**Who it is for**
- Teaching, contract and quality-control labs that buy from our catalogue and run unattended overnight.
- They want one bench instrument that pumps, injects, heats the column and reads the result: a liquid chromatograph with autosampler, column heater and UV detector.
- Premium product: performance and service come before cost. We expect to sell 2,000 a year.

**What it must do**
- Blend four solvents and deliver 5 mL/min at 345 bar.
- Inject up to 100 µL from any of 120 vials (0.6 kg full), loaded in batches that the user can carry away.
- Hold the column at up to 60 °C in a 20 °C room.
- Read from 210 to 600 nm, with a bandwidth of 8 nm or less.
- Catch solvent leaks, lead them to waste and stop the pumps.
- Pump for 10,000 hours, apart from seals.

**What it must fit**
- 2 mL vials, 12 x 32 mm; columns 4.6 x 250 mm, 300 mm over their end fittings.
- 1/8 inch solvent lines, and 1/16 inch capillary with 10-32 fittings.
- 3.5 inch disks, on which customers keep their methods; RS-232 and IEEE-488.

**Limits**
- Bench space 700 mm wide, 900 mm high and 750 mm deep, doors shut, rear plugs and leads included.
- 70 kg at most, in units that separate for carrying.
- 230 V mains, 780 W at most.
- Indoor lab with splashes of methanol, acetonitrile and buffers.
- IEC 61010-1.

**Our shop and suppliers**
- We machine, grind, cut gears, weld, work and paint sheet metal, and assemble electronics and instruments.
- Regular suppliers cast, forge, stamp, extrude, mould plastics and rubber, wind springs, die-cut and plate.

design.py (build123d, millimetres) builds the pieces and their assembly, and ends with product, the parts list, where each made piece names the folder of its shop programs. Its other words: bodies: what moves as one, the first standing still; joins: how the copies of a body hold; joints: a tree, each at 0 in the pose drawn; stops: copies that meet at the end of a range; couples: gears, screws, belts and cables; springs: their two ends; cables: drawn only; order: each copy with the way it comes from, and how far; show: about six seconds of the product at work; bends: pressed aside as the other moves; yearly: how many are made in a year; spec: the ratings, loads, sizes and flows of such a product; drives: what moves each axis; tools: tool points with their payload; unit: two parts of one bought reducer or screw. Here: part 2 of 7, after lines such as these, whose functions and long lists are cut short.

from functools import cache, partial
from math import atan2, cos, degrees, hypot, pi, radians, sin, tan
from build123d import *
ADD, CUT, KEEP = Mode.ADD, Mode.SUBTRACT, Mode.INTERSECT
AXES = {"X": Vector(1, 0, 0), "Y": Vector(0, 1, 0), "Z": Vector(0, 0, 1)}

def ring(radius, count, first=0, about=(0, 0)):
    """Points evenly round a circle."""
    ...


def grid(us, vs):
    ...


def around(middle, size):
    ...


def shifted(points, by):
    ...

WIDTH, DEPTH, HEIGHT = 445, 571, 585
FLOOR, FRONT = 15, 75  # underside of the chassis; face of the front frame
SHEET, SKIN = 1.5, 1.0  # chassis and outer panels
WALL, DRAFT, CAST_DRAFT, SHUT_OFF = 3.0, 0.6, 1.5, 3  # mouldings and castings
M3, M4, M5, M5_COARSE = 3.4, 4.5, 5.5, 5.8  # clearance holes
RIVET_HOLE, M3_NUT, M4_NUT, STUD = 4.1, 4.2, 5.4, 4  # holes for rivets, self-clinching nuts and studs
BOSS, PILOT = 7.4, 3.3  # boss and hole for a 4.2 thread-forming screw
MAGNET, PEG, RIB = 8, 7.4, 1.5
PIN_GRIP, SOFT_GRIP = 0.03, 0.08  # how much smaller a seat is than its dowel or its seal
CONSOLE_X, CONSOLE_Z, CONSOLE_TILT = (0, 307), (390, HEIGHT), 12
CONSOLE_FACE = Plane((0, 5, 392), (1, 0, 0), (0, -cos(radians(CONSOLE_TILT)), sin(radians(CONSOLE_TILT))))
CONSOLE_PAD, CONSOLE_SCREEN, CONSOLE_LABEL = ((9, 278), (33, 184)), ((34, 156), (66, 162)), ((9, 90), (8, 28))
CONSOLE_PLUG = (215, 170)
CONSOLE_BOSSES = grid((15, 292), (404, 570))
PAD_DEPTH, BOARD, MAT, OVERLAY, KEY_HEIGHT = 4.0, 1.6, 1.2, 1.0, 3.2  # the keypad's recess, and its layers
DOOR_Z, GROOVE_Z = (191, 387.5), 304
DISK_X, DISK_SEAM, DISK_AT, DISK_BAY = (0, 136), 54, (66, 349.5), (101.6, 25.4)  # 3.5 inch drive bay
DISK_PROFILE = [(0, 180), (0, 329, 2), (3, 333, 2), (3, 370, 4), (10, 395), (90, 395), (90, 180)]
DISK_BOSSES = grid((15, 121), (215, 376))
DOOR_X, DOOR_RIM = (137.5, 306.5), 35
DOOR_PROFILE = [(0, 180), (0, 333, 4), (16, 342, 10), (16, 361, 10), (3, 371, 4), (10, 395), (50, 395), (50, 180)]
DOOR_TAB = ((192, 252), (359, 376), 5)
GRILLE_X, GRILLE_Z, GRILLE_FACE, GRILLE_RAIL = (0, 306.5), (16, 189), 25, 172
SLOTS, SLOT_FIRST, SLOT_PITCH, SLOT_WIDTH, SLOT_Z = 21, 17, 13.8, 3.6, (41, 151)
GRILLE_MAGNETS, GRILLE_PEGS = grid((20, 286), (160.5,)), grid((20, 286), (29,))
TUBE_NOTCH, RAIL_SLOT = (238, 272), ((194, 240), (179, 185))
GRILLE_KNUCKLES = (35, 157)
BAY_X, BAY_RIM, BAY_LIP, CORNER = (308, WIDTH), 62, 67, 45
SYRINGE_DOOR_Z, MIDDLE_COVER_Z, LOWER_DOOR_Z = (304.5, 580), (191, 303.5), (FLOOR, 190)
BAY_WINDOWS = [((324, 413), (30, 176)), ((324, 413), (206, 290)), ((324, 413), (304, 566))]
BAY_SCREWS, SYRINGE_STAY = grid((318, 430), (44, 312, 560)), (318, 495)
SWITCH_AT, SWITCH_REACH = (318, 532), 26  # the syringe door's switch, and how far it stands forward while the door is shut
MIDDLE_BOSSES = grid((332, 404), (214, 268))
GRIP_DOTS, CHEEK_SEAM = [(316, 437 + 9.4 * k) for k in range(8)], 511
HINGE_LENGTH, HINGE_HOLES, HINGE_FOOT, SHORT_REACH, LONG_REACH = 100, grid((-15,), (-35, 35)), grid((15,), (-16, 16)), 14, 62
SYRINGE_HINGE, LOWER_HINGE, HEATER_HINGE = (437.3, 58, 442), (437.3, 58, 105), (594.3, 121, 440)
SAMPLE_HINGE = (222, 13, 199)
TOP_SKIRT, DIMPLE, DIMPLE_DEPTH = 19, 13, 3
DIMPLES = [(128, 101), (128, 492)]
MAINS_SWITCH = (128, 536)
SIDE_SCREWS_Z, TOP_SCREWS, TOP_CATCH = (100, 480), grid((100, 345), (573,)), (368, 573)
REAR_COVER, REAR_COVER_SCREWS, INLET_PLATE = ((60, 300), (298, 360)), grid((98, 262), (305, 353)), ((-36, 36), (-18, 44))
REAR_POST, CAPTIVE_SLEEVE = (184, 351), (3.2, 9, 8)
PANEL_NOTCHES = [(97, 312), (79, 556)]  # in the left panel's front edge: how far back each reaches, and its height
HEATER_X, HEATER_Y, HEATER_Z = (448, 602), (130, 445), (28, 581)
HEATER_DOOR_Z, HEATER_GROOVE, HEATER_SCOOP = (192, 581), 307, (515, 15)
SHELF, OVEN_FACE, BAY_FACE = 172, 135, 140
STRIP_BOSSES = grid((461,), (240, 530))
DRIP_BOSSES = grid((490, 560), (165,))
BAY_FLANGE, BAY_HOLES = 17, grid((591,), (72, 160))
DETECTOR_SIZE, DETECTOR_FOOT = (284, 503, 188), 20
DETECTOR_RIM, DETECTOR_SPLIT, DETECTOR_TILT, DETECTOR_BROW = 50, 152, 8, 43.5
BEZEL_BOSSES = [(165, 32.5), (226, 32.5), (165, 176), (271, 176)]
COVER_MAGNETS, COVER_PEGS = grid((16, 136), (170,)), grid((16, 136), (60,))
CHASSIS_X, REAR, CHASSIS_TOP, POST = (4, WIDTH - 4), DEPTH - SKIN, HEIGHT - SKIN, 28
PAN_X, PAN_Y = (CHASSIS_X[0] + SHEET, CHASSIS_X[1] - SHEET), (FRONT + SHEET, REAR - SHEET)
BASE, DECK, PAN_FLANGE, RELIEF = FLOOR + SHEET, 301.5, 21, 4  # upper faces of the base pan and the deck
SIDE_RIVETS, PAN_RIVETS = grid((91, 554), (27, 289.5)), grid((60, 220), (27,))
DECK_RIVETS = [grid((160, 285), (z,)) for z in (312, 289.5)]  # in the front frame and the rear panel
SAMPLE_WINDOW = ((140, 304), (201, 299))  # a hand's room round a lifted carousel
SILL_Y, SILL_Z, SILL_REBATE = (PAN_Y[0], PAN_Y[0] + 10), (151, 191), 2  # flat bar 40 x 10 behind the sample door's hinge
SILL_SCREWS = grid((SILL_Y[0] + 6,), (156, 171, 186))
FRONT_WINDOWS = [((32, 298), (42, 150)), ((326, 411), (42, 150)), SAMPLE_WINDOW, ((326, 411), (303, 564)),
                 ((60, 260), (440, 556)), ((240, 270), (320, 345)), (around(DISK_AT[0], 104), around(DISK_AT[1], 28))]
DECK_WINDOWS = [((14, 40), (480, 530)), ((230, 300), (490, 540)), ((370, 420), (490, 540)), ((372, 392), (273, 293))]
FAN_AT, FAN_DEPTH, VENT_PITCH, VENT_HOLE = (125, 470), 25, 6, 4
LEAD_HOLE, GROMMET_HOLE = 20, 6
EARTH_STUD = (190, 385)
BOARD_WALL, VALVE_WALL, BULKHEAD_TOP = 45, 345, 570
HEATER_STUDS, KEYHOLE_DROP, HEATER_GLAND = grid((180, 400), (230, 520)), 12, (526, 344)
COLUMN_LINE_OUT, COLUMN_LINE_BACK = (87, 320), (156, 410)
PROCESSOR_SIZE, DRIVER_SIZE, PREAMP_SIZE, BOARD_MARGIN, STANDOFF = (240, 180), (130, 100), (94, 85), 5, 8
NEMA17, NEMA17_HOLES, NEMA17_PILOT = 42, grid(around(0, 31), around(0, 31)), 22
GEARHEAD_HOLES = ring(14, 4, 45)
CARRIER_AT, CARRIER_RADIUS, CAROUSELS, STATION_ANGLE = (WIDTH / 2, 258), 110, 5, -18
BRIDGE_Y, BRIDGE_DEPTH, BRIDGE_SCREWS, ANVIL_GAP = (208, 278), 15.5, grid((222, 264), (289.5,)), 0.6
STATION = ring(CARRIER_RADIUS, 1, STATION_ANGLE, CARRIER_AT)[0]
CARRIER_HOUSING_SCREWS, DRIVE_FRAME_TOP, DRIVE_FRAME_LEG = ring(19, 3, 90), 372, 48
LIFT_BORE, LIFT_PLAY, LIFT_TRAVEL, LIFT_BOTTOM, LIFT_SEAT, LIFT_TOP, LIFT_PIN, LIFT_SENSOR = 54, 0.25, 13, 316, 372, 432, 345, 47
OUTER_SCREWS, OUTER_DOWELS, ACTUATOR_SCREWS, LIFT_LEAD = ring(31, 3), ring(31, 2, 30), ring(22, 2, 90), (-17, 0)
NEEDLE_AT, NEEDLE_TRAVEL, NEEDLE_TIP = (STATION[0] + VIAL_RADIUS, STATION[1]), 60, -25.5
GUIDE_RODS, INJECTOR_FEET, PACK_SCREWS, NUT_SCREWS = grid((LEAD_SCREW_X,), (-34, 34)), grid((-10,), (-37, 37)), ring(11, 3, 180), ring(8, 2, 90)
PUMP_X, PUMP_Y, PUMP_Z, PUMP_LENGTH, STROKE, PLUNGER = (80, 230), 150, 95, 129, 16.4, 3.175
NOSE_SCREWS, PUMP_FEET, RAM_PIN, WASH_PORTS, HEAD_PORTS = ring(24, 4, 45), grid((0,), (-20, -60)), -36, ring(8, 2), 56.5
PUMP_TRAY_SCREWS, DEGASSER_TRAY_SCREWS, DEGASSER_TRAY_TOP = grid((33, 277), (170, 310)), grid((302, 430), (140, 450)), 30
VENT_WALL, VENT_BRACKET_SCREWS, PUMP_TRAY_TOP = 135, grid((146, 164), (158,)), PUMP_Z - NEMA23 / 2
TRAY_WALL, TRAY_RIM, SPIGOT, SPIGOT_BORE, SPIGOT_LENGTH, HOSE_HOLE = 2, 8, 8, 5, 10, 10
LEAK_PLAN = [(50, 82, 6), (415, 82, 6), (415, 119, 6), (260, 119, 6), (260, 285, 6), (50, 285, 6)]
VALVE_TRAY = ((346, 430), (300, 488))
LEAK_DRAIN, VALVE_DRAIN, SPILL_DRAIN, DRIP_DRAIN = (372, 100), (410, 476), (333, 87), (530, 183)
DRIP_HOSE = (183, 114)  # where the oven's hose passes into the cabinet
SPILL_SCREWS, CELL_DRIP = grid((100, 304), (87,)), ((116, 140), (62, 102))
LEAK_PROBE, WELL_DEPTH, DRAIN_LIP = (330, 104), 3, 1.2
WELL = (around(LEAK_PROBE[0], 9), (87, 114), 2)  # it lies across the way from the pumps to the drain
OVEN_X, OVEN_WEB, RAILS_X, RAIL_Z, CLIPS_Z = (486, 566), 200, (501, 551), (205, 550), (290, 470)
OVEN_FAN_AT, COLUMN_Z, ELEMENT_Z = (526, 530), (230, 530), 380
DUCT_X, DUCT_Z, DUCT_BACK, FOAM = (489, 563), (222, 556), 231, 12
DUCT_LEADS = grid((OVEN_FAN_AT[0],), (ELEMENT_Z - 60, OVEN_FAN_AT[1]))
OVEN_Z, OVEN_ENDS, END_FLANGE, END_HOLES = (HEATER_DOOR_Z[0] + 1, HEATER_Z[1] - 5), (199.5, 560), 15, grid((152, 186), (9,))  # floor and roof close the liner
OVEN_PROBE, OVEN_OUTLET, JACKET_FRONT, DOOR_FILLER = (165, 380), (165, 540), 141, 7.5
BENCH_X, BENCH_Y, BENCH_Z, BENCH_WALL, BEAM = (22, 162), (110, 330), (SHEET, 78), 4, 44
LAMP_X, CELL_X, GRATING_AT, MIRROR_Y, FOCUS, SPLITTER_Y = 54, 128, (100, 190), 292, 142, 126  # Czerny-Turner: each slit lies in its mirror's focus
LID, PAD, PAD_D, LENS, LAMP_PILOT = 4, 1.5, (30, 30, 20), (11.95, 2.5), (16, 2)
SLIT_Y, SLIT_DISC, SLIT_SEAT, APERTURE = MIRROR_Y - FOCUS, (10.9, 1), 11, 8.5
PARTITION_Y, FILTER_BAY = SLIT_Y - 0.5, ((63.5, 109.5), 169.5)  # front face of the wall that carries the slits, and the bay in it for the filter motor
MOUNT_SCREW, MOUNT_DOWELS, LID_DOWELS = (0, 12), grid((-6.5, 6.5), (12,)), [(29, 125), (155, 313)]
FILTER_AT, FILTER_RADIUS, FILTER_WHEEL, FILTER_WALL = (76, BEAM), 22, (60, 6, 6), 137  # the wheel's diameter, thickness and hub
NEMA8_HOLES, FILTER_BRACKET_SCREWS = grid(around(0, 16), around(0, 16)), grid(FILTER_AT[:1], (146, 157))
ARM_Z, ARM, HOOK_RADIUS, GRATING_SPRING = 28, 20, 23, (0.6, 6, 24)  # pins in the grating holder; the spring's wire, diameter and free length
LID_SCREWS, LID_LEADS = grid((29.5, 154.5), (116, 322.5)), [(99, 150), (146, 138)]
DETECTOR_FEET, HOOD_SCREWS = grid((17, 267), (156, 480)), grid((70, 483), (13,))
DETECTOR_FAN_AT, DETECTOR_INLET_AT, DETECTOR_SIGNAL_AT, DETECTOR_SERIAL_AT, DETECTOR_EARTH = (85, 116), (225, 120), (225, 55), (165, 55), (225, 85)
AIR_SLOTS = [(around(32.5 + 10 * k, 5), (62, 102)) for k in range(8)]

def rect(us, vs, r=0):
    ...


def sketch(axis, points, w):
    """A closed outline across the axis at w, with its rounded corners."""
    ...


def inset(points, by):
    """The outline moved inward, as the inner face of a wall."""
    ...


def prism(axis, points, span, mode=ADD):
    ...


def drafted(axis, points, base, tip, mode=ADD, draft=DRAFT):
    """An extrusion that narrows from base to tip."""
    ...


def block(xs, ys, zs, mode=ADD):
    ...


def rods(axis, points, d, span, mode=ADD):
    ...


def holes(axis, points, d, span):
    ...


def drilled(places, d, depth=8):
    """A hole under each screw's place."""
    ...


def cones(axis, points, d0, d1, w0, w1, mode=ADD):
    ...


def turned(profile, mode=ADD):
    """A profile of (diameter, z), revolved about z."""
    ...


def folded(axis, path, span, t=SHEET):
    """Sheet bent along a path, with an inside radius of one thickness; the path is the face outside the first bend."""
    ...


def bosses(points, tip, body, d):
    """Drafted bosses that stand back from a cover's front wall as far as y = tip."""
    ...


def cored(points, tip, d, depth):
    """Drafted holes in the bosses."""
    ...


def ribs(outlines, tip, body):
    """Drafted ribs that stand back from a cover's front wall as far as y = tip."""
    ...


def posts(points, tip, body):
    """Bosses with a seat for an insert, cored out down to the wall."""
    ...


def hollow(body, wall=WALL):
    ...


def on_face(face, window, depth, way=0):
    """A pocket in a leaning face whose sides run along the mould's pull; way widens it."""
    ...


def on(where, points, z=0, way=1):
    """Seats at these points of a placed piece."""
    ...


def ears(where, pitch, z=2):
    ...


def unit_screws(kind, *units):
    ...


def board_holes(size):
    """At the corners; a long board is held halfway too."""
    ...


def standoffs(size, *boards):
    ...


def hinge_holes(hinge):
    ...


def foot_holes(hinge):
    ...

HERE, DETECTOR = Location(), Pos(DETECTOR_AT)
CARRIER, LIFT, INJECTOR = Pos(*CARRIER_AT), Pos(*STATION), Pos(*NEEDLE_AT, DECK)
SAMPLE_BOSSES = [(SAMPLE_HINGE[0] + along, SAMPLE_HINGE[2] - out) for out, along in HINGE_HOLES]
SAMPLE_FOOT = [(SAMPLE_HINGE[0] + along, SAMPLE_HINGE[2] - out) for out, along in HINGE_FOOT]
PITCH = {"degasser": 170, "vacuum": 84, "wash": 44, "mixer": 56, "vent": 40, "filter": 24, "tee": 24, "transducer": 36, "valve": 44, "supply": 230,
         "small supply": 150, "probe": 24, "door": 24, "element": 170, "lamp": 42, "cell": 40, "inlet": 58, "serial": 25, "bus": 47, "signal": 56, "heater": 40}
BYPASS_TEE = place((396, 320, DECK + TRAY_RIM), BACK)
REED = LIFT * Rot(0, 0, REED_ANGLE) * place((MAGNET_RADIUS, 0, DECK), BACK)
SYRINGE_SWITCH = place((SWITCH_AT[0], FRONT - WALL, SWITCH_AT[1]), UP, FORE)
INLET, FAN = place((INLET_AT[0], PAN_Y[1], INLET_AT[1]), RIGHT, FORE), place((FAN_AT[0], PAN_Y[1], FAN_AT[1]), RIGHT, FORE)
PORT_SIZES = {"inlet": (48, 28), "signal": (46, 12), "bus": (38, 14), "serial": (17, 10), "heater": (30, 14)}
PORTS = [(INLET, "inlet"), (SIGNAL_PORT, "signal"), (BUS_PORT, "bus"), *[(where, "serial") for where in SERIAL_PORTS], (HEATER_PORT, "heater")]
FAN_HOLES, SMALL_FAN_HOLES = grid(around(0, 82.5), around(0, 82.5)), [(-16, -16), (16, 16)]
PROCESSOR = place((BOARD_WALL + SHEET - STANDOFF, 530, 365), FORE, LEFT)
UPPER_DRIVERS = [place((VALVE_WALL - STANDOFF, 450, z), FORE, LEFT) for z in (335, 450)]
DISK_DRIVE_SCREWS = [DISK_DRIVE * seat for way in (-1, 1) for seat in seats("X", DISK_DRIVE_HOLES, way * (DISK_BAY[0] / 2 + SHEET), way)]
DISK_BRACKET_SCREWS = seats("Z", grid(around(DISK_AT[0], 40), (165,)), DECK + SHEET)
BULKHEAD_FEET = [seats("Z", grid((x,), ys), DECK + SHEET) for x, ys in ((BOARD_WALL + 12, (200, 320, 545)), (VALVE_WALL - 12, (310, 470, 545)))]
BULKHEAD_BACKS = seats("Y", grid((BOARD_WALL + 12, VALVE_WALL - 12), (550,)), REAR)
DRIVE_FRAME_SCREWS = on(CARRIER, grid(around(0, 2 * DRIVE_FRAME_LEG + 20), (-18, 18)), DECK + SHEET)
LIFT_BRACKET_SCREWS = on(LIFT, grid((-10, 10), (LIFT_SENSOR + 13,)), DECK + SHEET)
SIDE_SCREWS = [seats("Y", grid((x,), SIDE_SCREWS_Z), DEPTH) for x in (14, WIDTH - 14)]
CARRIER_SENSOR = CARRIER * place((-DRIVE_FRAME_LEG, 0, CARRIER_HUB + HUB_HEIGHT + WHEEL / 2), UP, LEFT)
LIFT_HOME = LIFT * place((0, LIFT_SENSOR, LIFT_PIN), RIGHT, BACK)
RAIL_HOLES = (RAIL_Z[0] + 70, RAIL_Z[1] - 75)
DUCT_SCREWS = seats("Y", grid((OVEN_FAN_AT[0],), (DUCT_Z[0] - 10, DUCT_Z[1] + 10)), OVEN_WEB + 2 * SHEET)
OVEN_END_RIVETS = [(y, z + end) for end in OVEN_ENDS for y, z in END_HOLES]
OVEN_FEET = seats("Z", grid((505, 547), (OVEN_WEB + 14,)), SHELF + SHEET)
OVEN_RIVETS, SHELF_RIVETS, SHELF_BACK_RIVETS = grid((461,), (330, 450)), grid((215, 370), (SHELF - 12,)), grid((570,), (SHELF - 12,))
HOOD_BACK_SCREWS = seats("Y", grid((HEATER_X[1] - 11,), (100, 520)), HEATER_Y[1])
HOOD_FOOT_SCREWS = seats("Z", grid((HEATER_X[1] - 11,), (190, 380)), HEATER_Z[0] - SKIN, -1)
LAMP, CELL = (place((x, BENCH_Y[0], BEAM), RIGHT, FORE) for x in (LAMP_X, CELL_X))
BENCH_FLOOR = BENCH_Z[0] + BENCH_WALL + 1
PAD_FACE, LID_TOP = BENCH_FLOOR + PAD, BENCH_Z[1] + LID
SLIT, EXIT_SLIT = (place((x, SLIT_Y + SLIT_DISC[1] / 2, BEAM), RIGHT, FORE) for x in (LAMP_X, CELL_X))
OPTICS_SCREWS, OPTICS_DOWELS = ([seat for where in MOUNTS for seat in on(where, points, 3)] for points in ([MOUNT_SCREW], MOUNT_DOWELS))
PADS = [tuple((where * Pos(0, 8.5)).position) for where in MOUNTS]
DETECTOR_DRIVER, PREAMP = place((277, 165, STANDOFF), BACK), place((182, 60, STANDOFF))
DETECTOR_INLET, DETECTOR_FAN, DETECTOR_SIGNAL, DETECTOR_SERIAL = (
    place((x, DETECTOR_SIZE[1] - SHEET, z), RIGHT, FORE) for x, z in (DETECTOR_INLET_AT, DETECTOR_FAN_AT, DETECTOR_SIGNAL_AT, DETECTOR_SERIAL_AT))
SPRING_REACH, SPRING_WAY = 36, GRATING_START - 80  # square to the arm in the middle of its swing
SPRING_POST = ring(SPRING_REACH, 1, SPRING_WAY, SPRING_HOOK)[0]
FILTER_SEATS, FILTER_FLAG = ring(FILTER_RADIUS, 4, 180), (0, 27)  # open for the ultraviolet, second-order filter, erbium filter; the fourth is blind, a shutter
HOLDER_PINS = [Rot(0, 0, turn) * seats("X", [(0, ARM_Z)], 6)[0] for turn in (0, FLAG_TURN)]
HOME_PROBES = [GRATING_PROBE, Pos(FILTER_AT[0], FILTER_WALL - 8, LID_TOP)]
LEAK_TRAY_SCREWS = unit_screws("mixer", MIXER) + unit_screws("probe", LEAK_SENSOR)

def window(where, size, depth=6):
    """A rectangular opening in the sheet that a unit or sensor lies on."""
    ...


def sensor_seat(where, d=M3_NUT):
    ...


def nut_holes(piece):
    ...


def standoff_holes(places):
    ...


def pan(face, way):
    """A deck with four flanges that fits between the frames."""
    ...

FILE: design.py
def make_deck():
    """Over the sample door its front flange is turned up, out of the hand's way."""
    through, (a, b), front = (DECK - SHEET, DECK), SAMPLE_WINDOW[0], PAN_Y[0]
    with BuildPart() as deck:
        pan(DECK, -1)
        block((a - 2, b + 2), (FRONT, front + RELIEF), (DECK - PAN_FLANGE, DECK), CUT)
        folded("X", [(front, through[0] + PAN_FLANGE), (front, through[0]), (front + 20, through[0])], (a + 2, b - 2))
        holes("Y", DECK_RIVETS[0] + DECK_RIVETS[1], RIVET_HOLE, (0, DEPTH))
        for xs, ys in DECK_WINDOWS:
            block(xs, ys, through, CUT)
        holes("Z", [CARRIER_AT], 30.2, through)
        holes("Z", [STATION], 20, through)
        holes("Z", shifted(OUTER_DOWELS, STATION), 3.1, through)
        holes("Z", [NEEDLE_AT], 36, through)
        block(around(NEEDLE_AT[0], 6), (NEEDLE_AT[1] - 39, NEEDLE_AT[1] + 52), through, CUT)  # the seal pack's tubes and its fitting lift out through these
        prism("Z", rect((NEEDLE_AT[0] - 16.5, NEEDLE_AT[0] + 3), (NEEDLE_AT[1], NEEDLE_AT[1] + 23), 3), through, CUT)
        holes("Z", shifted(OUTER_SCREWS, STATION), M3, through)
        holes("Z", shifted(INJECTOR_FEET, NEEDLE_AT), M4_NUT, through)
        drilled([REED], 8)
        holes("X", BRIDGE_SCREWS, M3, (0, WIDTH))
        holes("Z", [VALVE_DRAIN], HOSE_HOLE, through)
        nut_holes("deck")
    return deck.part


def make_front_frame():
    left, right = CHASSIS_X
    through, reach = (FRONT, FRONT + SHEET), DIMPLES[0][0] + 16
    low, high = (around(z, 30) for _, z in DIMPLES)
    with BuildPart() as frame:
        folded("Z", [(left, FRONT + POST), (left, FRONT), (right, FRONT), (right, FRONT + POST)], (FLOOR, CHASSIS_TOP))
        for xs, top in (((left, left + SHEET), MAINS_SWITCH[1] + 28), ((right - SHEET, right), high[1])):
            block(xs, (FRONT + POST, reach), low)
            block(xs, (FRONT + POST, reach), (high[0], top))
        for xs, zs in FRONT_WINDOWS:
            block(xs, through, zs, CUT)
        block((0, 10), around(MAINS_SWITCH[0], 14.2), around(MAINS_SWITCH[1], 30.2), CUT)
        holes("X", [COLUMN_LINE_OUT], 8, (right - SHEET, right))
        holes("X", SIDE_RIVETS, RIVET_HOLE, (0, WIDTH))
        holes("X", SILL_SCREWS, M3, (0, WIDTH))
        holes("Y", PAN_RIVETS + DECK_RIVETS[0], RIVET_HOLE, through)
        holes("Y", CONSOLE_BOSSES, M5_COARSE, through)
        holes("Y", DISK_BOSSES + MIDDLE_BOSSES, M5, through)
        holes("Y", GRILLE_PEGS, PEG + 0.8, through)
        holes("Y", foot_holes(SYRINGE_HINGE) + foot_holes(LOWER_HINGE) + SAMPLE_FOOT + [TOP_CATCH], M3, through)
        nut_holes("front frame")
    return frame.part


def make_sill_bar():
    """Takes the open sample door's moment from the hinge to the front frame's two side flanges; the rebates clear their bends"""
    with BuildPart() as bar:
        block(PAN_X, SILL_Y, SILL_Z)
        for x, way in zip(PAN_X, (1, -1)):
            block(around(x, 2 * SILL_REBATE), around(SILL_Y[0], 2 * SILL_REBATE), SILL_Z, CUT)
            holes("X", SILL_SCREWS, 3, (x, x + way * 11))
        holes("Y", SAMPLE_FOOT, M3, SILL_Y)
    return bar.part


def vent_field(middle, columns, rows):
    """Staggered vent holes."""
    rise = VENT_PITCH * 0.87
    return [(middle[0] + VENT_PITCH * (c - (columns - 1) / 2 + r % 2 / 2), middle[1] + rise * (r - (rows - 1) / 2)) for r in range(rows) for c in range(columns)]


def make_rear_panel():
    left, right = CHASSIS_X
    through = (REAR - SHEET, REAR)
    with BuildPart() as panel:
        folded("Z", [(left, REAR - POST), (left, REAR), (right, REAR), (right, REAR - POST)], (FLOOR, CHASSIS_TOP))
        holes("X", SIDE_RIVETS, RIVET_HOLE, (0, WIDTH))
        holes("Y", PAN_RIVETS + DECK_RIVETS[1], RIVET_HOLE, through)
        for where, kind in PORTS:
            window(where, PORT_SIZES[kind])
            drilled(unit_screws(kind, where), M3)
        drilled(on(FAN, FAN_HOLES), M4)
        drilled(BULKHEAD_BACKS, M3)
        nut_holes("rear panel")
        holes("Y", [EARTH_STUD], STUD, through)
        block((110, 250), through, (314, 344), CUT)  # reaches the supply's wiring
        holes("Y", vent_field(FAN_AT, 14, 12), VENT_HOLE, through)
    return panel.part


def make_rear_cover():
    with BuildPart() as cover:
        prism("Y", rect(*REAR_COVER, 2), (REAR, DEPTH))
        holes("Y", REAR_COVER_SCREWS, M3, (REAR, DEPTH))
        holes("Y", [REAR_POST], M3_NUT, (REAR, DEPTH))
    return cover.part


def make_inlet_plate():
    with BuildPart() as plate:
        prism("Z", rect(*INLET_PLATE, 1.5), (0, SKIN))
        window(HERE, PORT_SIZES["inlet"])
        holes("Z", ring(PITCH["inlet"] / 2, 2), M3, (0, SKIN))
    return plate.part


def bulkhead(x, way, front):
    """An upright wall with a foot on the deck and a flange on the rear panel."""
    folded("Y", [(x, BULKHEAD_TOP), (x, DECK), (x + way * 20, DECK)], (front, PAN_Y[1] - RELIEF))
    folded("Z", [(x, front), (x, PAN_Y[1]), (x + way * 20, PAN_Y[1])], (DECK + RELIEF, BULKHEAD_TOP))
    drilled(BULKHEAD_FEET[way < 0], M3)


def make_board_bulkhead():
    with BuildPart() as wall:
        bulkhead(BOARD_WALL, 1, 185)
        nut_holes("board bulkhead")
        standoff_holes(standoffs(PROCESSOR_SIZE, PROCESSOR))
        for ys in ((215, 265), (400, 500)):
            block(around(BOARD_WALL, 6), ys, (318, 352), CUT)
    return wall.part


def make_valve_bulkhead():
    with BuildPart() as wall:
        bulkhead(VALVE_WALL, -1, 300)
        standoff_holes(standoffs(DRIVER_SIZE, *UPPER_DRIVERS))
        nut_holes("valve bulkhead")
        for zs in ((325, 365), (420, 460)):
            block(around(VALVE_WALL, 6), (500, 540), zs, CUT)
    return wall.part


def top_hat(xs, foot, floor, top, ys):
    """A raised platform on two outward feet; xs are the outer faces of its legs."""
    a, b = xs[0] + SHEET, xs[1] - SHEET
    folded("Y", [(xs[0] - foot, floor), (a, floor), (a, top - SHEET), (b, top - SHEET), (b, floor), (xs[1] + foot, floor)], ys)


def make_pump_tray():
    with BuildPart() as tray:
        top_hat((45, 265), 20, BASE, PUMP_TRAY_TOP, (PUMP_Y, 330))
        holes("Z", PUMP_TRAY_SCREWS, M3, (BASE, BASE + SHEET))
        holes("Z", [(x, PUMP_Y - z) for x in PUMP_X for _, z in PUMP_FEET], M4, (BASE, PUMP_Z))
        holes("Z", grid((121, 155, 189), (195,)), 14, (BASE, PUMP_Z))  # under the transducers' fittings
        holes("Z", grid((155,), (232, 268)), 14, (BASE, PUMP_Z))  # under the seal wash pump's ports
        nut_holes("pump tray")
    return tray.part


def make_degasser_tray():
    with BuildPart() as tray:
        top_hat((312, 420), 16, BASE, DEGASSER_TRAY_TOP, (122, 480))
        holes("Z", DEGASSER_TRAY_SCREWS, M3, (BASE, BASE + SHEET))
        nut_holes("degasser tray")
    return tray.part


def make_vent_bracket():
    with BuildPart() as bracket:
        folded("X", [(VENT_WALL, 150), (VENT_WALL, PUMP_TRAY_TOP), (VENT_WALL + 30, PUMP_TRAY_TOP)], (137, 173))
        holes("Z", VENT_BRACKET_SCREWS, M3, (PUMP_TRAY_TOP, PUMP_TRAY_TOP + SHEET))
        nut_holes("vent bracket")
    return bracket.part


def make_disk_bracket():
    left, right = around(DISK_AT[0], DISK_BAY[0] + 2 * SHEET)
    with BuildPart() as bracket:
        folded("Y", [(left, DISK_AT[1]), (left, DECK), (right, DECK), (right, DISK_AT[1])], (82, 175))
        drilled(DISK_DRIVE_SCREWS + DISK_BRACKET_SCREWS, M3, SHEET)
    return bracket.part


def make_drive_frame():
    with BuildPart() as frame:
        top_hat(around(CARRIER_AT[0], 2 * DRIVE_FRAME_LEG), 17, DECK, DRIVE_FRAME_TOP, around(CARRIER_AT[1], 56))
        drilled(DRIVE_FRAME_SCREWS + on(CARRIER, GEARHEAD_HOLES, DRIVE_FRAME_TOP), M3)
        drilled([CARRIER * Pos(0, 0, DRIVE_FRAME_TOP)], NEMA17_PILOT + 0.2)
        sensor_seat(CARRIER_SENSOR)
    return frame.part


def make_lift_bracket():
    y = STATION[1] + LIFT_SENSOR - SHEET
    with BuildPart() as bracket:
        folded("X", [(y, LIFT_PIN + 10), (y, DECK), (y + 22, DECK)], around(STATION[0], 36))
        drilled(LIFT_BRACKET_SCREWS, M3)
        sensor_seat(LIFT_HOME)
    return bracket.part


def side_panel(x, way):
    """The panel at x, with two dimples and a rear flange; way points into the cabinet."""
    folded("Z", [(x, FRONT + 0.5), (x, DEPTH), (x + way * 21, DEPTH)], (FLOOR, HEIGHT - TOP_SKIRT - 1), SKIN)
    for start, mode in ((x + way * SKIN, ADD), (x, CUT)):
        cones("X", DIMPLES, DIMPLE + 2 * DIMPLE_DEPTH, DIMPLE, start, start + way * DIMPLE_DEPTH, mode)
    holes("X", DIMPLES, M3, around(x, 10))
    drilled(SIDE_SCREWS[way < 0], M3)


def make_left_panel():
    with BuildPart() as panel:
        side_panel(0, 1)
        prism("X", rect(around(MAINS_SWITCH[0], 22), around(MAINS_SWITCH[1], 40), 4), (0, SKIN), CUT)
        for y, z in PANEL_NOTCHES:
            block((0, SKIN), (FRONT, y), around(z, 5), CUT)
    return panel.part


def make_right_panel():
    through = (WIDTH - SKIN, WIDTH)
    with BuildPart() as panel:
        side_panel(WIDTH, -1)
        holes("X", HEATER_STUDS, M3, through)
        holes("X", [DRIP_HOSE], HOSE_HOLE + 4, through)
        block(through, (FRONT, COLUMN_LINE_OUT[0] + 4), around(COLUMN_LINE_OUT[1], 5), CUT)  # open to the edge, so that the panel comes off past the tube
    return panel.part


def make_top_cover():
    low = HEIGHT - TOP_SKIRT
    with BuildPart() as cover:
        folded("Y", [(0, low), (0, HEIGHT), (WIDTH, HEIGHT), (WIDTH, low)], (FRONT + 0.5, DEPTH - 3), SKIN)
        folded("X", [(FRONT + 0.5, HEIGHT), (DEPTH, HEIGHT), (DEPTH, low)], (3, WIDTH - 3), SKIN)
        prism("X", [(FRONT + 0.5, low, 4), (DEPTH, low), (DEPTH, HEIGHT), (FRONT + 0.5, HEIGHT)], (0, WIDTH), KEEP)
        block(around(TOP_CATCH[0], 34), (FRONT, PAN_Y[0] + 4), around(HEIGHT, 4), CUT)
        folded("X", [(FRONT + 20, HEIGHT), (PAN_Y[0], HEIGHT), (PAN_Y[0], low)], around(TOP_CATCH[0], 30), SKIN)
        holes("Y", TOP_SCREWS, M3, (REAR, DEPTH))
        holes("Z", [SPILL_DRAIN], HOSE_HOLE, (HEIGHT - SKIN, HEIGHT))
        nut_holes("top cover")
    return cover.part


# ---------------------------------------------------------------- column heater


def make_heater_chassis():
    x, far = HEATER_X[0], HEATER_X[1] - SKIN - 1.5
    front, back, low, high = OVEN_FACE + SHEET, HEATER_Y[1] - SKIN, HEATER_Z[0], HEATER_Z[1] - SKIN
    through = (x, x + SHEET)
    with BuildPart() as chassis:
        folded("Y", [(far, low), (x, low), (x, high), (x + 20, high)], (front + RELIEF, back - RELIEF))
        folded("Z", [(x, front + RELIEF), (x, back), (far, back)], (low + RELIEF, high - RELIEF))
        folded("Z", [(x, front + 20), (x, front), (x + 21, front)], (HEATER_DOOR_Z[0] + 2, high - RELIEF))
        for y, z in HEATER_STUDS:
            prism("X", rect(around(y, 6.2), (z - KEYHOLE_DROP - 3.1, z + 3), 3.09), through, CUT)
        holes("X", shifted(HEATER_STUDS, (0, -KEYHOLE_DROP)), 11, through)
        holes("X", [COLUMN_LINE_BACK], LEAD_HOLE, through)
        holes("Y", [HEATER_GLAND], 16.3, (back - SHEET, back))
        holes("X", SHELF_RIVETS, RIVET_HOLE, through)
        holes("Y", OVEN_RIVETS + SHELF_BACK_RIVETS, RIVET_HOLE, (front, back))
        holes("Y", STRIP_BOSSES, M5, (front, front + SHEET))
        holes("Z", [(520, 160)], HOSE_HOLE, (low, low + SHEET))
        holes("X", [DRIP_HOSE], HOSE_HOLE, through)
        nut_holes("heater chassis")
    return chassis.part


def make_heater_hood():
    x, (front, back), low, high = HEATER_X[1], HEATER_Y, HEATER_Z[0] - SKIN, HEATER_Z[1]
    lip = x - BAY_FLANGE
    with BuildPart() as hood:
        folded("Y", [(x, SHELF), (x, high), (HEATER_X[0], high)], (front, back - 3), SKIN)
        folded("Y", [(x, SHELF), (x, low), (lip, low)], (BAY_FACE + 3, back - 3), SKIN)
        folded("Z", [(x, BAY_FACE + 3), (x, back), (lip, back)], (low + 3, high - 3), SKIN)
        folded("Z", [(x, BAY_FACE + 20), (x, BAY_FACE), (lip, BAY_FACE)], (low + 3, SHELF - 3), SKIN)
        holes("Y", BAY_HOLES, 4, (BAY_FACE, BAY_FACE + SKIN))
        drilled(HOOD_BACK_SCREWS + HOOD_FOOT_SCREWS, M3)
    return hood.part


def make_heater_shelf():
    x, far, back, low = HEATER_X[0] + SHEET, HEATER_X[1] - SKIN - 1.5, HEATER_Y[1] - SKIN - SHEET, SHELF - PAN_FLANGE
    front = BAY_FACE + 2
    with BuildPart() as shelf:
        folded("Y", [(far, SHELF), (x, SHELF), (x, low)], (front + RELIEF, back - RELIEF))
        folded("X", [(front + RELIEF, SHELF), (back, SHELF), (back, low)], (x + RELIEF, far))
        folded("X", [(front + 20, SHELF), (front, SHELF), (front, SHELF - 36)], (x + RELIEF, x + 30))
        block((x + 15, x + 22), (front, front + SHEET), (SHELF - 31, SHELF - 11), CUT)
        holes("X", SHELF_RIVETS, RIVET_HOLE, (x, x + SHEET))
        holes("Y", SHELF_BACK_RIVETS, RIVET_HOLE, (back - SHEET, back))
        holes("Z", DRIP_BOSSES, M4, (SHELF - SHEET, SHELF))
        holes("Z", [DRIP_DRAIN], HOSE_HOLE, (SHELF - SHEET, SHELF))
        nut_holes("heater shelf")
    return shelf.part


def make_oven_liner():
    (a, b), web = OVEN_X, (OVEN_WEB, OVEN_WEB + SHEET)
    with BuildPart() as oven:
        folded("Z", [(HEATER_X[0] + 4, OVEN_FACE), (a, OVEN_FACE), (a, OVEN_WEB), (b, OVEN_WEB), (b, OVEN_FACE), (HEATER_X[1] - 3, OVEN_FACE)], OVEN_Z)
        folded("X", [(OVEN_WEB, HEATER_DOOR_Z[0] + 10), (OVEN_WEB, SHELF), (OVEN_WEB + 22, SHELF)], (a + 6, b - 6))
        drilled(OVEN_FEET, M3)
        holes("Y", STRIP_BOSSES, M5, (OVEN_FACE, OVEN_FACE + SHEET))
        holes("Y", OVEN_RIVETS, RIVET_HOLE, (OVEN_FACE, OVEN_FACE + SHEET))
        holes("Y", foot_holes(HEATER_HINGE) + grid(RAILS_X, RAIL_HOLES), M3, (OVEN_FACE, web[1]))
        holes("Y", [OVEN_FAN_AT, (OVEN_FAN_AT[0], 245)], 34, web)
        holes("X", [OVEN_OUTLET], GROMMET_HOLE, around(a, 4))
        holes("X", [OVEN_PROBE], GROMMET_HOLE, around(b, 4))
        holes("X", OVEN_END_RIVETS, RIVET_HOLE, (a - SHEET, b + SHEET))
        nut_holes("oven liner")
    return oven.part


@cache
def make_oven_end():
    """Floor or roof. In the floor, the slot passes the column's inlet tube, and lets a leak down into the drip tray."""
    a, b = OVEN_X
    with BuildPart() as end:
        folded("Y", [(a, END_FLANGE), (a, 0), (b, 0), (b, END_FLANGE)], (OVEN_FACE, OVEN_WEB - SHEET))
        block((a + RELIEF, b - RELIEF), (OVEN_WEB - SHEET, OVEN_WEB), (0, SHEET))
        holes("X", END_HOLES, RIVET_HOLE, OVEN_X)
        prism("Z", rect(around(RAILS_X[1], 2.5), (OVEN_FACE - 3, OVEN_WEB - 19), 1), (0, SHEET), CUT)
    return end.part


def make_oven_duct():
    """The fan draws air from the oven's top, and returns it through the element's fins to its foot."""
    (a, b), (low, high), web = DUCT_X, DUCT_Z, OVEN_WEB + SHEET
    back, ends = DUCT_BACK - SHEET, (low + SHEET, high - SHEET)
    with BuildPart() as duct:
        folded("X", [(web, low - 16), (web, ends[0]), (back, ends[0]), (back, ends[1]), (web, ends[1]), (web, high + 16)], (a + RELIEF, b - RELIEF))
        folded("Z", [(a, web + 0.5), (a, DUCT_BACK), (b, DUCT_BACK), (b, web + 0.5)], (low + RELIEF, high - RELIEF))
        for xs in ((a, a + SHEET), (b - SHEET, b)):
            block(xs, (web + 0.5, DUCT_BACK - RELIEF), DUCT_Z)
        for zs in ((low, ends[0]), (ends[1], high)):
            block((a + SHEET + 0.8, b - SHEET - 0.8), (web + RELIEF, DUCT_BACK - RELIEF), zs)
        drilled(DUCT_SCREWS, M3)
        holes("Y", DUCT_LEADS, GROMMET_HOLE, (back, DUCT_BACK))
    return duct.part


@cache
def make_column_rail():
    with BuildPart() as rail:
        block((-5, 5), (-6, 0), RAIL_Z)
        holes("Y", grid((0,), RAIL_HOLES), 3, (-6, 0))
    return rail.part


def foam_pad(width, length, thickness=FOAM, ways=()):
    """ways are holes for leads and tubes."""
    with BuildPart() as foam:
        block((0, width), (0, length), (0, thickness))
        for way in ways:
            holes("Z", [way], 10, (0, thickness))
    return foam.part


@cache
def make_door_insulation():
    return foam_pad(84, 250, DOOR_FILLER)


@cache
def make_door_pad():
    """Two layers; the shut door presses the inner one 2 onto the rim of the oven's mouth."""
    return foam_pad(93, 380)


JACKET_HEIGHT = OVEN_Z[1] - OVEN_Z[0]
SIDE_WAYS, BACK_WAYS = shifted([OVEN_PROBE, OVEN_OUTLET], (-JACKET_FRONT, -OVEN_Z[0])), shifted(DUCT_LEADS, (SHEET - OVEN_X[0], -OVEN_Z[0]))


@cache
def make_side_jacket():
    return foam_pad(DUCT_BACK + FOAM - JACKET_FRONT, JACKET_HEIGHT, ways=SIDE_WAYS)


def make_back_jacket():
    return foam_pad(OVEN_X[1] - OVEN_X[0] + 2 * SHEET, JACKET_HEIGHT, ways=BACK_WAYS)


def make_roof_jacket():
    return foam_pad(OVEN_X[1] - OVEN_X[0] - 8, OVEN_WEB - OVEN_FACE - 8)


@cache
def make_heater_stud():
    with BuildPart() as stud:
        turned([(3, 0), (10, 0), (10, 3), (6, 3), (6, 5), (10, 5), (10, 6.5), (9, 7), (3, 7)])
    return stud.part


# ---------------------------------------------------------------- detector


def make_detector_chassis():
    width, depth, height = DETECTOR_SIZE
    left, right, top = SKIN, width - SKIN, height - SKIN
    front, back = (DETECTOR_RIM, DETECTOR_RIM + SHEET), (depth - SHEET, depth)
    with BuildPart() as chassis:
        folded("X", [(front[0], top), (front[0], 0), (depth, 0), (depth, top)], (left + RELIEF, right - RELIEF))
        folded("Y", [(left, PAN_FLANGE), (left, 0), (right, 0), (right, PAN_FLANGE)], (front[0] + RELIEF, depth - RELIEF))
        for xs, zs in (((26, 148), (12, 52)), ((26, 126), (40, 90)), ((180, 262), (104, 168)), ((236, 272), (22, 46))):
            block(xs, front, zs, CUT)
        holes("Y", BEZEL_BOSSES, M5, front)
        holes("Y", COVER_PEGS, PEG + 0.4, front)
        nut_holes("detector chassis")
        for xs, ys in [*AIR_SLOTS, CELL_DRIP]:  # the flow cell drips through its window into the spill tray
            block(xs, ys, (0, SHEET), CUT)
        holes("Z", LID_SCREWS, M3, (0, SHEET))
        standoff_holes(standoffs(DRIVER_SIZE, DETECTOR_DRIVER) + standoffs(PREAMP_SIZE, PREAMP))
        for where, kind in ((DETECTOR_INLET, "inlet"), (DETECTOR_SIGNAL, "signal"), (DETECTOR_SERIAL, "serial")):
            window(where, PORT_SIZES[kind])
            drilled(unit_screws(kind, where), M3)
        drilled(on(DETECTOR_FAN, FAN_HOLES), M4)
        holes("Y", [DETECTOR_EARTH], STUD, back)
        holes("Y", vent_field(DETECTOR_FAN_AT, 14, 12), VENT_HOLE, back)
    return chassis.part


def make_detector_hood():
    width, depth, height = DETECTOR_SIZE
    with BuildPart() as hood:
        folded("Y", [(0, 2), (0, height), (width, height), (width, 2)], (DETECTOR_RIM + 0.5, depth), SKIN)
        holes("X", HOOD_SCREWS, M3, (0, width))
    return hood.part


def bench_rooms():
    """The lamp's room, the cell's room and the monochromator; light passes from one to the next only through a slit."""
    (a, b), (c, d), post, t = (BENCH_X[0] + BENCH_WALL, BENCH_X[1] - BENCH_WALL), (BENCH_Y[0] + BENCH_WALL, BENCH_Y[1] - BENCH_WALL), 8, BENCH_WALL
    ((left, right), back), y = FILTER_BAY, PARTITION_Y
    corner = lambda x, y, u, v: [(x, y + 2 * v * post, 4), (x + u * post, y + 2 * v * post, 3.5), (x + u * post, y, 4)]
    wall = lambda *points: [(*point, 4) for point in points]
    return [corner(a, c, 1, 1) + wall((right, c), (right, back), (left, back), (left, y), (a, y)),
            corner(b, c, -1, 1)[::-1] + wall((b, y), (right + t, y), (right + t, c)),
            corner(b, d, -1, -1) + corner(a, d, 1, -1)[::-1] + wall((a, y + t), (left - t, y + t), (left - t, back + t), (right + t, back + t), (right + t, y + t), (b, y + t))]


def bench_casting(stock=0):
    """stock is left on the rim and the pads; the front wall is cast thick, and faced square for lamp and cell."""
    low, top = BENCH_Z[0], BENCH_Z[1] + stock
    with BuildPart() as casting:
        drafted("Z", rect(BENCH_X, (BENCH_Y[0] - 3, BENCH_Y[1]), 8), top, low, draft=CAST_DRAFT)
        for room in bench_rooms():
            drafted("Z", room, top, BENCH_FLOOR, CUT, CAST_DRAFT)
        fillet(casting.faces().filter_by(Plane.XY).group_by(Axis.Z)[1].edges(), 1.5)
        for pad, d in zip(PADS, PAD_D):
            cones("Z", [pad], d, d - 0.2 * (PAD + stock), BENCH_FLOOR, PAD_FACE + stock)
    return casting.part

def make_optics_bench():
    low, top = BENCH_Z
    with BuildPart() as bench:
        add(bench_casting())
        split(bisect_by=Plane.XZ.offset(-BENCH_Y[0]), keep=Keep.BOTTOM)
        holes("Z", LID_SCREWS, 3, (low, low + 8))
        holes("Z", LID_SCREWS, 3, (top - 8, top))
        holes("Z", LID_DOWELS, 3 - PIN_GRIP, (top - 7, top))
        drilled(OPTICS_SCREWS, 3, 10)
        drilled(OPTICS_DOWELS, 3 - PIN_GRIP, 10)
        drilled([LAMP, CELL], 12, 2 * BENCH_WALL)
        drilled([LAMP, CELL], *LAMP_PILOT)
        drilled([SLIT * Pos(0, 0, 5), EXIT_SLIT * Pos(0, 0, 5)], SLIT_SEAT, 5)
        drilled([SLIT, EXIT_SLIT], APERTURE, 2 * BENCH_WALL)
        drilled(ears(LAMP, PITCH["lamp"], 0) + ears(CELL, PITCH["cell"], 0), 3, 2 * BENCH_WALL)
    return bench.part


def make_bench_lid():
    through = (BENCH_Z[1], LID_TOP)
    with BuildPart() as lid:
        prism("Z", rect(BENCH_X, BENCH_Y, 8), through)
        holes("Z", LID_SCREWS + shifted(GEARHEAD_HOLES, GRATING_AT) + FILTER_BRACKET_SCREWS, M3, through)
        holes("Z", [GRATING_AT], NEMA17_PILOT + 0.2, through)
        holes("Z", LID_LEADS, GROMMET_HOLE, through)
        holes("Z", LID_DOWELS, 3.05, through)
        holes("Z", [SPRING_POST], 3 - PIN_GRIP, through)
        drilled(HOME_PROBES, 7.2)
        drilled(unit_screws("probe", *HOME_PROBES), 3)
    return lid.part


def grating_holder_blank():
    return revolved([(0, -16), (23, -16), (24, -15.5), (24, 30.5), (23, 31), (8.6, 31), (8, 30.7), (8, 16.5), (0, 14.1)])


def make_grating_holder():
    """The grating's face lies on the axis. One pin takes the spring that keeps the gearhead's backlash on one side; the other passes the home probe."""
    with BuildPart() as holder:
        add(grating_holder_blank())
        block((-13, 13), (-6, 13), (-17, 13), CUT)
        holes("Y", [(0, 22)], 3, (-12, -3))
        drilled([seat * Pos(0, 0, 6) for seat in HOLDER_PINS], 3 - PIN_GRIP, 9)
    return holder.part


def make_grating_spring():
    wire, d, _ = GRATING_SPRING
    with BuildPart() as spring:
        turned(rect((d - 2 * wire, d), (0, SPRING_REACH - 3)))
    return spring.part


def make_filter_bracket():
    x, top = FILTER_AT[0], BENCH_Z[1]
    wall = (FILTER_WALL - SHEET, FILTER_WALL)
    with BuildPart() as bracket:
        folded("X", [(wall[0], BEAM - 13), (wall[0], top), (FILTER_WALL + 26, top)], around(x, 22))
        holes("Y", [FILTER_AT], 15.2, wall)
        holes("Y", shifted(NEMA8_HOLES, FILTER_AT), 2.4, wall)
        nut_holes("filter bracket")
    return bracket.part


def make_filter_wheel():
    d, thickness, hub = FILTER_WHEEL
    with BuildPart() as wheel:
        turned([(4.02, 0), (d, 0), (d, thickness), (14, thickness), (14, thickness + hub), (4.02, thickness + hub)])
        holes("Z", FILTER_SEATS[:3], 8, (0, thickness))
        holes("Z", FILTER_SEATS[1:3], 10.1, (0, 2))
        holes("Z", [FILTER_FLAG], 3 - PIN_GRIP, (0, thickness))
        holes("Y", [(0, thickness + hub / 2)], 3, (-7, 0))
    return wheel.part


# ---------------------------------------------------------------- circuit boards


def circuit_board(size):
    with BuildPart() as board:
        prism("Z", rect((0, size[0]), (0, size[1])), (0, BOARD))
        holes("Z", board_holes(size), 3.2, (0, BOARD))
    return board.part


def make_processor_board():
    return circuit_board(PROCESSOR_SIZE)


@cache
def make_driver_board():
    return circuit_board(DRIVER_SIZE)


def make_detector_board():
    return circuit_board(PREAMP_SIZE)


# ---------------------------------------------------------------- moulded covers
# Each cover has a body; the same body, one wall smaller, is the room inside it.


def cover_body(xs, zs, rim, axis, profile, wall):
    """A drafted box that opens backward, with its front cut to a side profile (X) or a plan (Z)."""
    with BuildPart() as body:
        drafted("Y", inset(rect(xs, zs, 2.5), wall), rim, min(p[axis == "Z"] for p in profile) - 1)
        prism(axis, inset(profile, wall), around(sum(xs if axis == "X" else zs) / 2, 700), KEEP)
    return body.part


def round_plan(xs, face, rim, corner):
    """A cover's plan with a large radius at its right front corner."""
    lean = tan(radians(DRAFT))
    back = rim + 10
    return [(xs[0] - 10 * lean, back), (xs[0] + (rim - face) * lean, face, 2), (xs[1] - (rim - face) * lean, face, corner), (xs[1] + 10 * lean, back)]


def wider(xs):
    return xs[0] - 8, xs[1] + 8


def groove(xs, z, y):
    prism("X", [(y - 1, z - 1.3), (y + 1, z - 0.4), (y + 1, z + 0.4), (y - 1, z + 1.3)], xs, CUT)


@cache
def console_body(wall):
    foot, top = (CONSOLE_FACE.from_local_coords((0, v, 0)) for v in (-10, 210))
    with BuildPart() as body:
        add(cover_body(CONSOLE_X, CONSOLE_Z, FRONT, "X", [(foot.Y, foot.Z), (top.Y, top.Z), (90, top.Z), (90, foot.Z)], wall))
        if not wall:
            fillet(body.faces().sort_by(Axis((0, 0, 0), CONSOLE_FACE.z_dir))[-1].edges(), 2)
        add(on_face(CONSOLE_FACE, CONSOLE_PAD, PAD_DEPTH + wall, wall), mode=CUT)
    return body.part


def make_console():
    with BuildPart() as console:
        hollow(console_body)
        posts(CONSOLE_BOSSES, FRONT, console_body)
        add(on_face(CONSOLE_FACE, CONSOLE_LABEL, 0.6), mode=CUT)
        add(on_face(CONSOLE_FACE, CONSOLE_SCREEN, 10, 2), mode=CUT)
        add(on_face(CONSOLE_FACE, (around(CONSOLE_PLUG[0], 44), around(CONSOLE_PLUG[1], 14)), 10), mode=CUT)
    return console.part


@cache
def disk_panel_body(wall):
    return cover_body(DISK_X, DOOR_Z, FRONT, "X", DISK_PROFILE, wall)


def make_disk_panel():
    with BuildPart() as panel:
        hollow(disk_panel_body)
        posts(DISK_BOSSES, FRONT, disk_panel_body)
        groove(wider(DISK_X), GROOVE_Z, 0)
        prism("Z", [(-1, -1), (1.4, -1), (0.8, DISK_SEAM), (-1, DISK_SEAM)], around(GROOVE_Z, 300), CUT)
        window = rect(around(DISK_AT[0], DISK_BAY[0] + 1), around(DISK_AT[1], DISK_BAY[1] + 1))
        prism("Y", window, (2, 7), CUT)
        drafted("Y", inset(window, -2.5), 2, 4.5, CUT, 45)
    return panel.part


@cache
def sample_door_body(wall):
    xs, zs, face = DOOR_TAB
    with BuildPart() as body:
        add(cover_body(DOOR_X, DOOR_Z, DOOR_RIM, "X", DOOR_PROFILE, wall))
        drafted("Y", inset(rect(xs, zs, 2), wall - 1), 20 + wall, face + wall, draft=4)
    return body.part


def sample_door_notch():
    """The lower wall is cut back for the hinge"""
    return notch(around(SAMPLE_HINGE[0], HINGE_LENGTH + 12), around(DOOR_Z[0], 11), DOOR_RIM, 9)


def make_sample_door():
    with BuildPart() as door:
        hollow(sample_door_body)
        stiffeners = [rect(around(SAMPLE_HINGE[0] + along, RIB), (SAMPLE_HINGE[2] + 6, GROOVE_Z - 6)) for along in range(-49, 50, 14)]
        ribs(stiffeners, SAMPLE_HINGE[1] - 1, sample_door_body(WALL / 2))
        posts(SAMPLE_BOSSES, SAMPLE_HINGE[1] - 1, sample_door_body)
        groove(wider(DOOR_X), GROOVE_Z, 0)
        add(sample_door_notch(), mode=CUT)
    return door.part


@cache
def grille_body(wall):
    plan = round_plan(GRILLE_X, GRILLE_FACE, FRONT, 2)
    plan[1] = (*plan[1][:2], 8)
    return cover_body(wider(GRILLE_X), GRILLE_Z, FRONT, "Z", plan, wall)


def catches(magnets, pegs, rim, body, depths):
    """Bosses that carry magnets, and hollow pegs that locate the cover in the frame behind it."""
    bosses(magnets, rim, body, MAGNET + 3.6)
    cored(magnets, rim, MAGNET - 1.2, depths[0])
    holes("Y", magnets, MAGNET + 0.1, (rim - 3, rim))
    bosses(pegs, rim + SHEET, body, PEG)
    cored(pegs, rim + SHEET, PEG - 3.2, depths[1] + SHEET)


def grille_notches():
    """One lets the solvent lines out; the other clears the hinge above"""
    return [notch(TUBE_NOTCH, around(GRILLE_Z[0], 16), FRONT, GRILLE_FACE + 12), notch(around(SAMPLE_HINGE[0], 54), around(GRILLE_Z[1], 10), FRONT, FRONT - 4)]


def make_grille_door():
    middles = [SLOT_FIRST + k * SLOT_PITCH for k in range(SLOTS)]
    with BuildPart() as grille:
        hollow(grille_body)
        catches(GRILLE_MAGNETS, GRILLE_PEGS, FRONT, grille_body(WALL / 2), (46, 44))
        groove(wider(GRILLE_X), GRILLE_RAIL, GRILLE_FACE)
        for z in GRILLE_KNUCKLES:
            drafted("Y", rect((-1.5, 2), around(z, 9), 1.2), FRONT, FRONT - 6, draft=2)
        y = GRILLE_FACE
        flutes = [sketch("Z", [(x - 3.4, y - 1), (x - 1.2, y + 1.2), (x + 1.2, y + 1.2), (x + 3.4, y - 1)], FLOOR) for x in middles]
        extrude(flutes, GRILLE_RAIL - FLOOR, dir=AXES["Z"], mode=CUT)
        extrude([sketch("Y", rect(around(x, SLOT_WIDTH), SLOT_Z), y - 1) for x in middles], WALL + 2, dir=AXES["Y"], mode=CUT)
        prism("Y", rect(*RAIL_SLOT, 1.5), (y - 1, y + WALL + 1), CUT)
        add(grille_notches(), mode=CUT)
    return grille.part


@cache
def bay_cover_body(zs, wall):
    return cover_body(wider(BAY_X), zs, BAY_RIM, "Z", round_plan(BAY_X, 0, BAY_RIM, CORNER), wall)


def notch(xs, zs, rim, end):
    """An opening from a cover's rim forward through its side wall; it leans as far as the mould's halves need to shut on each other."""
    with BuildPart() as opening:
        drafted("Y", rect(xs, zs), rim, end, draft=SHUT_OFF)
    return opening.part


def hinge_notch(hinge, rim):
    return notch((hinge[0] + 3, hinge[0] + 12), around(hinge[2], HINGE_LENGTH + 4), rim, hinge[1] - 1.5)


def hinged_door(body, hinge, rim, reach):
    """Two ribbed posts take the hinge, and the side wall is cut back where it swings past the fixed leaf"""
    hollow(body)
    ribs([rect((hinge[0] - reach, hinge[0] - 5), around(z, RIB)) for _, z in hinge_holes(hinge)], hinge[1] - 2, body(WALL / 2))
    posts(hinge_holes(hinge), hinge[1] - 1, body)
    add(hinge_notch(hinge, rim), mode=CUT)


def make_syringe_door():
    with BuildPart() as door:
        hinged_door(partial(bay_cover_body, SYRINGE_DOOR_Z), SYRINGE_HINGE, BAY_RIM, 50)
        presser = rect((BAY_X[0], SWITCH_AT[0] + 3), around(SWITCH_AT[1], RIB))  # holds the switch's plunger in
        ribs([presser], FRONT - WALL - SWITCH_REACH, bay_cover_body(SYRINGE_DOOR_Z, WALL / 2))
        cones("Y", GRIP_DOTS, 4, 2, 0, -1)
        drafted("Y", rect((BAY_X[0] - 2, BAY_X[0] + 1.6), around(CHEEK_SEAM, 2.4)), -1, 44, CUT)
    return door.part


def make_middle_cover():
    body = partial(bay_cover_body, MIDDLE_COVER_Z)
    with BuildPart() as cover:
        hollow(body)
        posts(MIDDLE_BOSSES, FRONT, body)
    return cover.part


def make_lower_door():
    with BuildPart() as door:
        hinged_door(partial(bay_cover_body, LOWER_DOOR_Z), LOWER_HINGE, BAY_RIM, 50)
    return door.part


def make_bay_frame():
    outline = rect(BAY_X, (FLOOR, HEIGHT), 2.5)
    with BuildPart() as cap:
        drafted("Y", rect(wider(BAY_X), (HEIGHT - 4, HEIGHT)), FRONT, -1)
        prism("Z", round_plan(BAY_X, 0, FRONT, CORNER), around(HEIGHT, 20), KEEP)
    with BuildPart() as frame:
        drafted("Y", outline, FRONT, BAY_LIP)
        drafted("Y", inset(outline, WALL - 0.4), BAY_LIP, FRONT - WALL, CUT)
        add(cap.part)
        for xs, zs in BAY_WINDOWS:
            prism("Y", rect(xs, zs, 3), (FRONT - WALL - 1, FRONT), CUT)
        holes("Y", BAY_SCREWS + [TOP_CATCH] + foot_holes(SYRINGE_HINGE) + foot_holes(LOWER_HINGE), 4.2, (FRONT - WALL, FRONT))
        holes("Y", [SYRINGE_STAY], 7.5, (FRONT - WALL, FRONT))
        drilled(unit_screws("door", SYRINGE_SWITCH), 4.2)
    return frame.part


def tray_room(plan, zs, drain, stools=(), wall=WALL):
    """A tray's inside, with its drain; the stools keep its screw holes above the liquid."""
    low, top = zs
    with BuildPart() as room:
        drafted("Z", inset(plan, wall), top, low + wall, draft=2)
        cones("Z", [drain], SPIGOT_BORE + 0.2, SPIGOT_BORE - 0.2, low + wall, low - SPIGOT_LENGTH)
        if stools:
            cones("Z", stools, BOSS + 0.4, BOSS, low + wall, low + TRAY_RIM, CUT)
            cones("Z", stools, M3 + 0.5, M3 + 0.2, low + TRAY_RIM, low)
    return room.part


def tray(plan, zs, drain, *more):
    """An open tray, drafted toward its floor, with a spigot for a hose."""
    drafted("Z", plan, zs[1], zs[0], draft=2)
    cones("Z", [drain], SPIGOT + 0.2, SPIGOT - 0.2, zs[0], zs[0] - SPIGOT_LENGTH)
    add(tray_room(plan, zs, drain, *more), mode=CUT)


def plan_of(places):
    return [(seat.position.X, seat.position.Y) for seat in places]


LEAK_SHAPE = (LEAK_PLAN, (BASE, BASE + TRAY_RIM), LEAK_DRAIN, plan_of(LEAK_TRAY_SCREWS), TRAY_WALL)
VALVE_SHAPE = (rect(*VALVE_TRAY, 6), (DECK, DECK + TRAY_RIM), VALVE_DRAIN, plan_of(unit_screws("tee", BYPASS_TEE)), TRAY_WALL)


def leak_room():
    """The well under the probe is full before any liquid can rise over the drain's lip."""
    floor = BASE + TRAY_WALL
    with BuildPart() as room:
        add(tray_room(*LEAK_SHAPE))
        drafted("Z", rect(*WELL), floor, floor - WELL_DEPTH, draft=2)
        cones("Z", [LEAK_DRAIN], SPIGOT + 1.2, SPIGOT + 1, floor, floor + DRAIN_LIP, CUT)
        cones("Z", [LEAK_DRAIN], SPIGOT_BORE + 0.3, SPIGOT_BORE + 0.2, floor + DRAIN_LIP, floor)
    return room.part


def make_leak_tray():
    """Lies under the pump heads, seal wash pump, vent valve, filter, proportioning valve and the degasser's ports."""
    with BuildPart() as leak:
        tray(*LEAK_SHAPE)
        drafted("Z", inset(rect(*WELL), -TRAY_WALL), BASE, BASE - WELL_DEPTH, draft=2)
        rods("Z", [LEAK_DRAIN], SPIGOT + 2, (BASE, BASE + TRAY_WALL + DRAIN_LIP))
        add(leak_room(), mode=CUT)
    return leak.part


def make_valve_tray():
    with BuildPart() as valves:
        tray(*VALVE_SHAPE)
    return valves.part
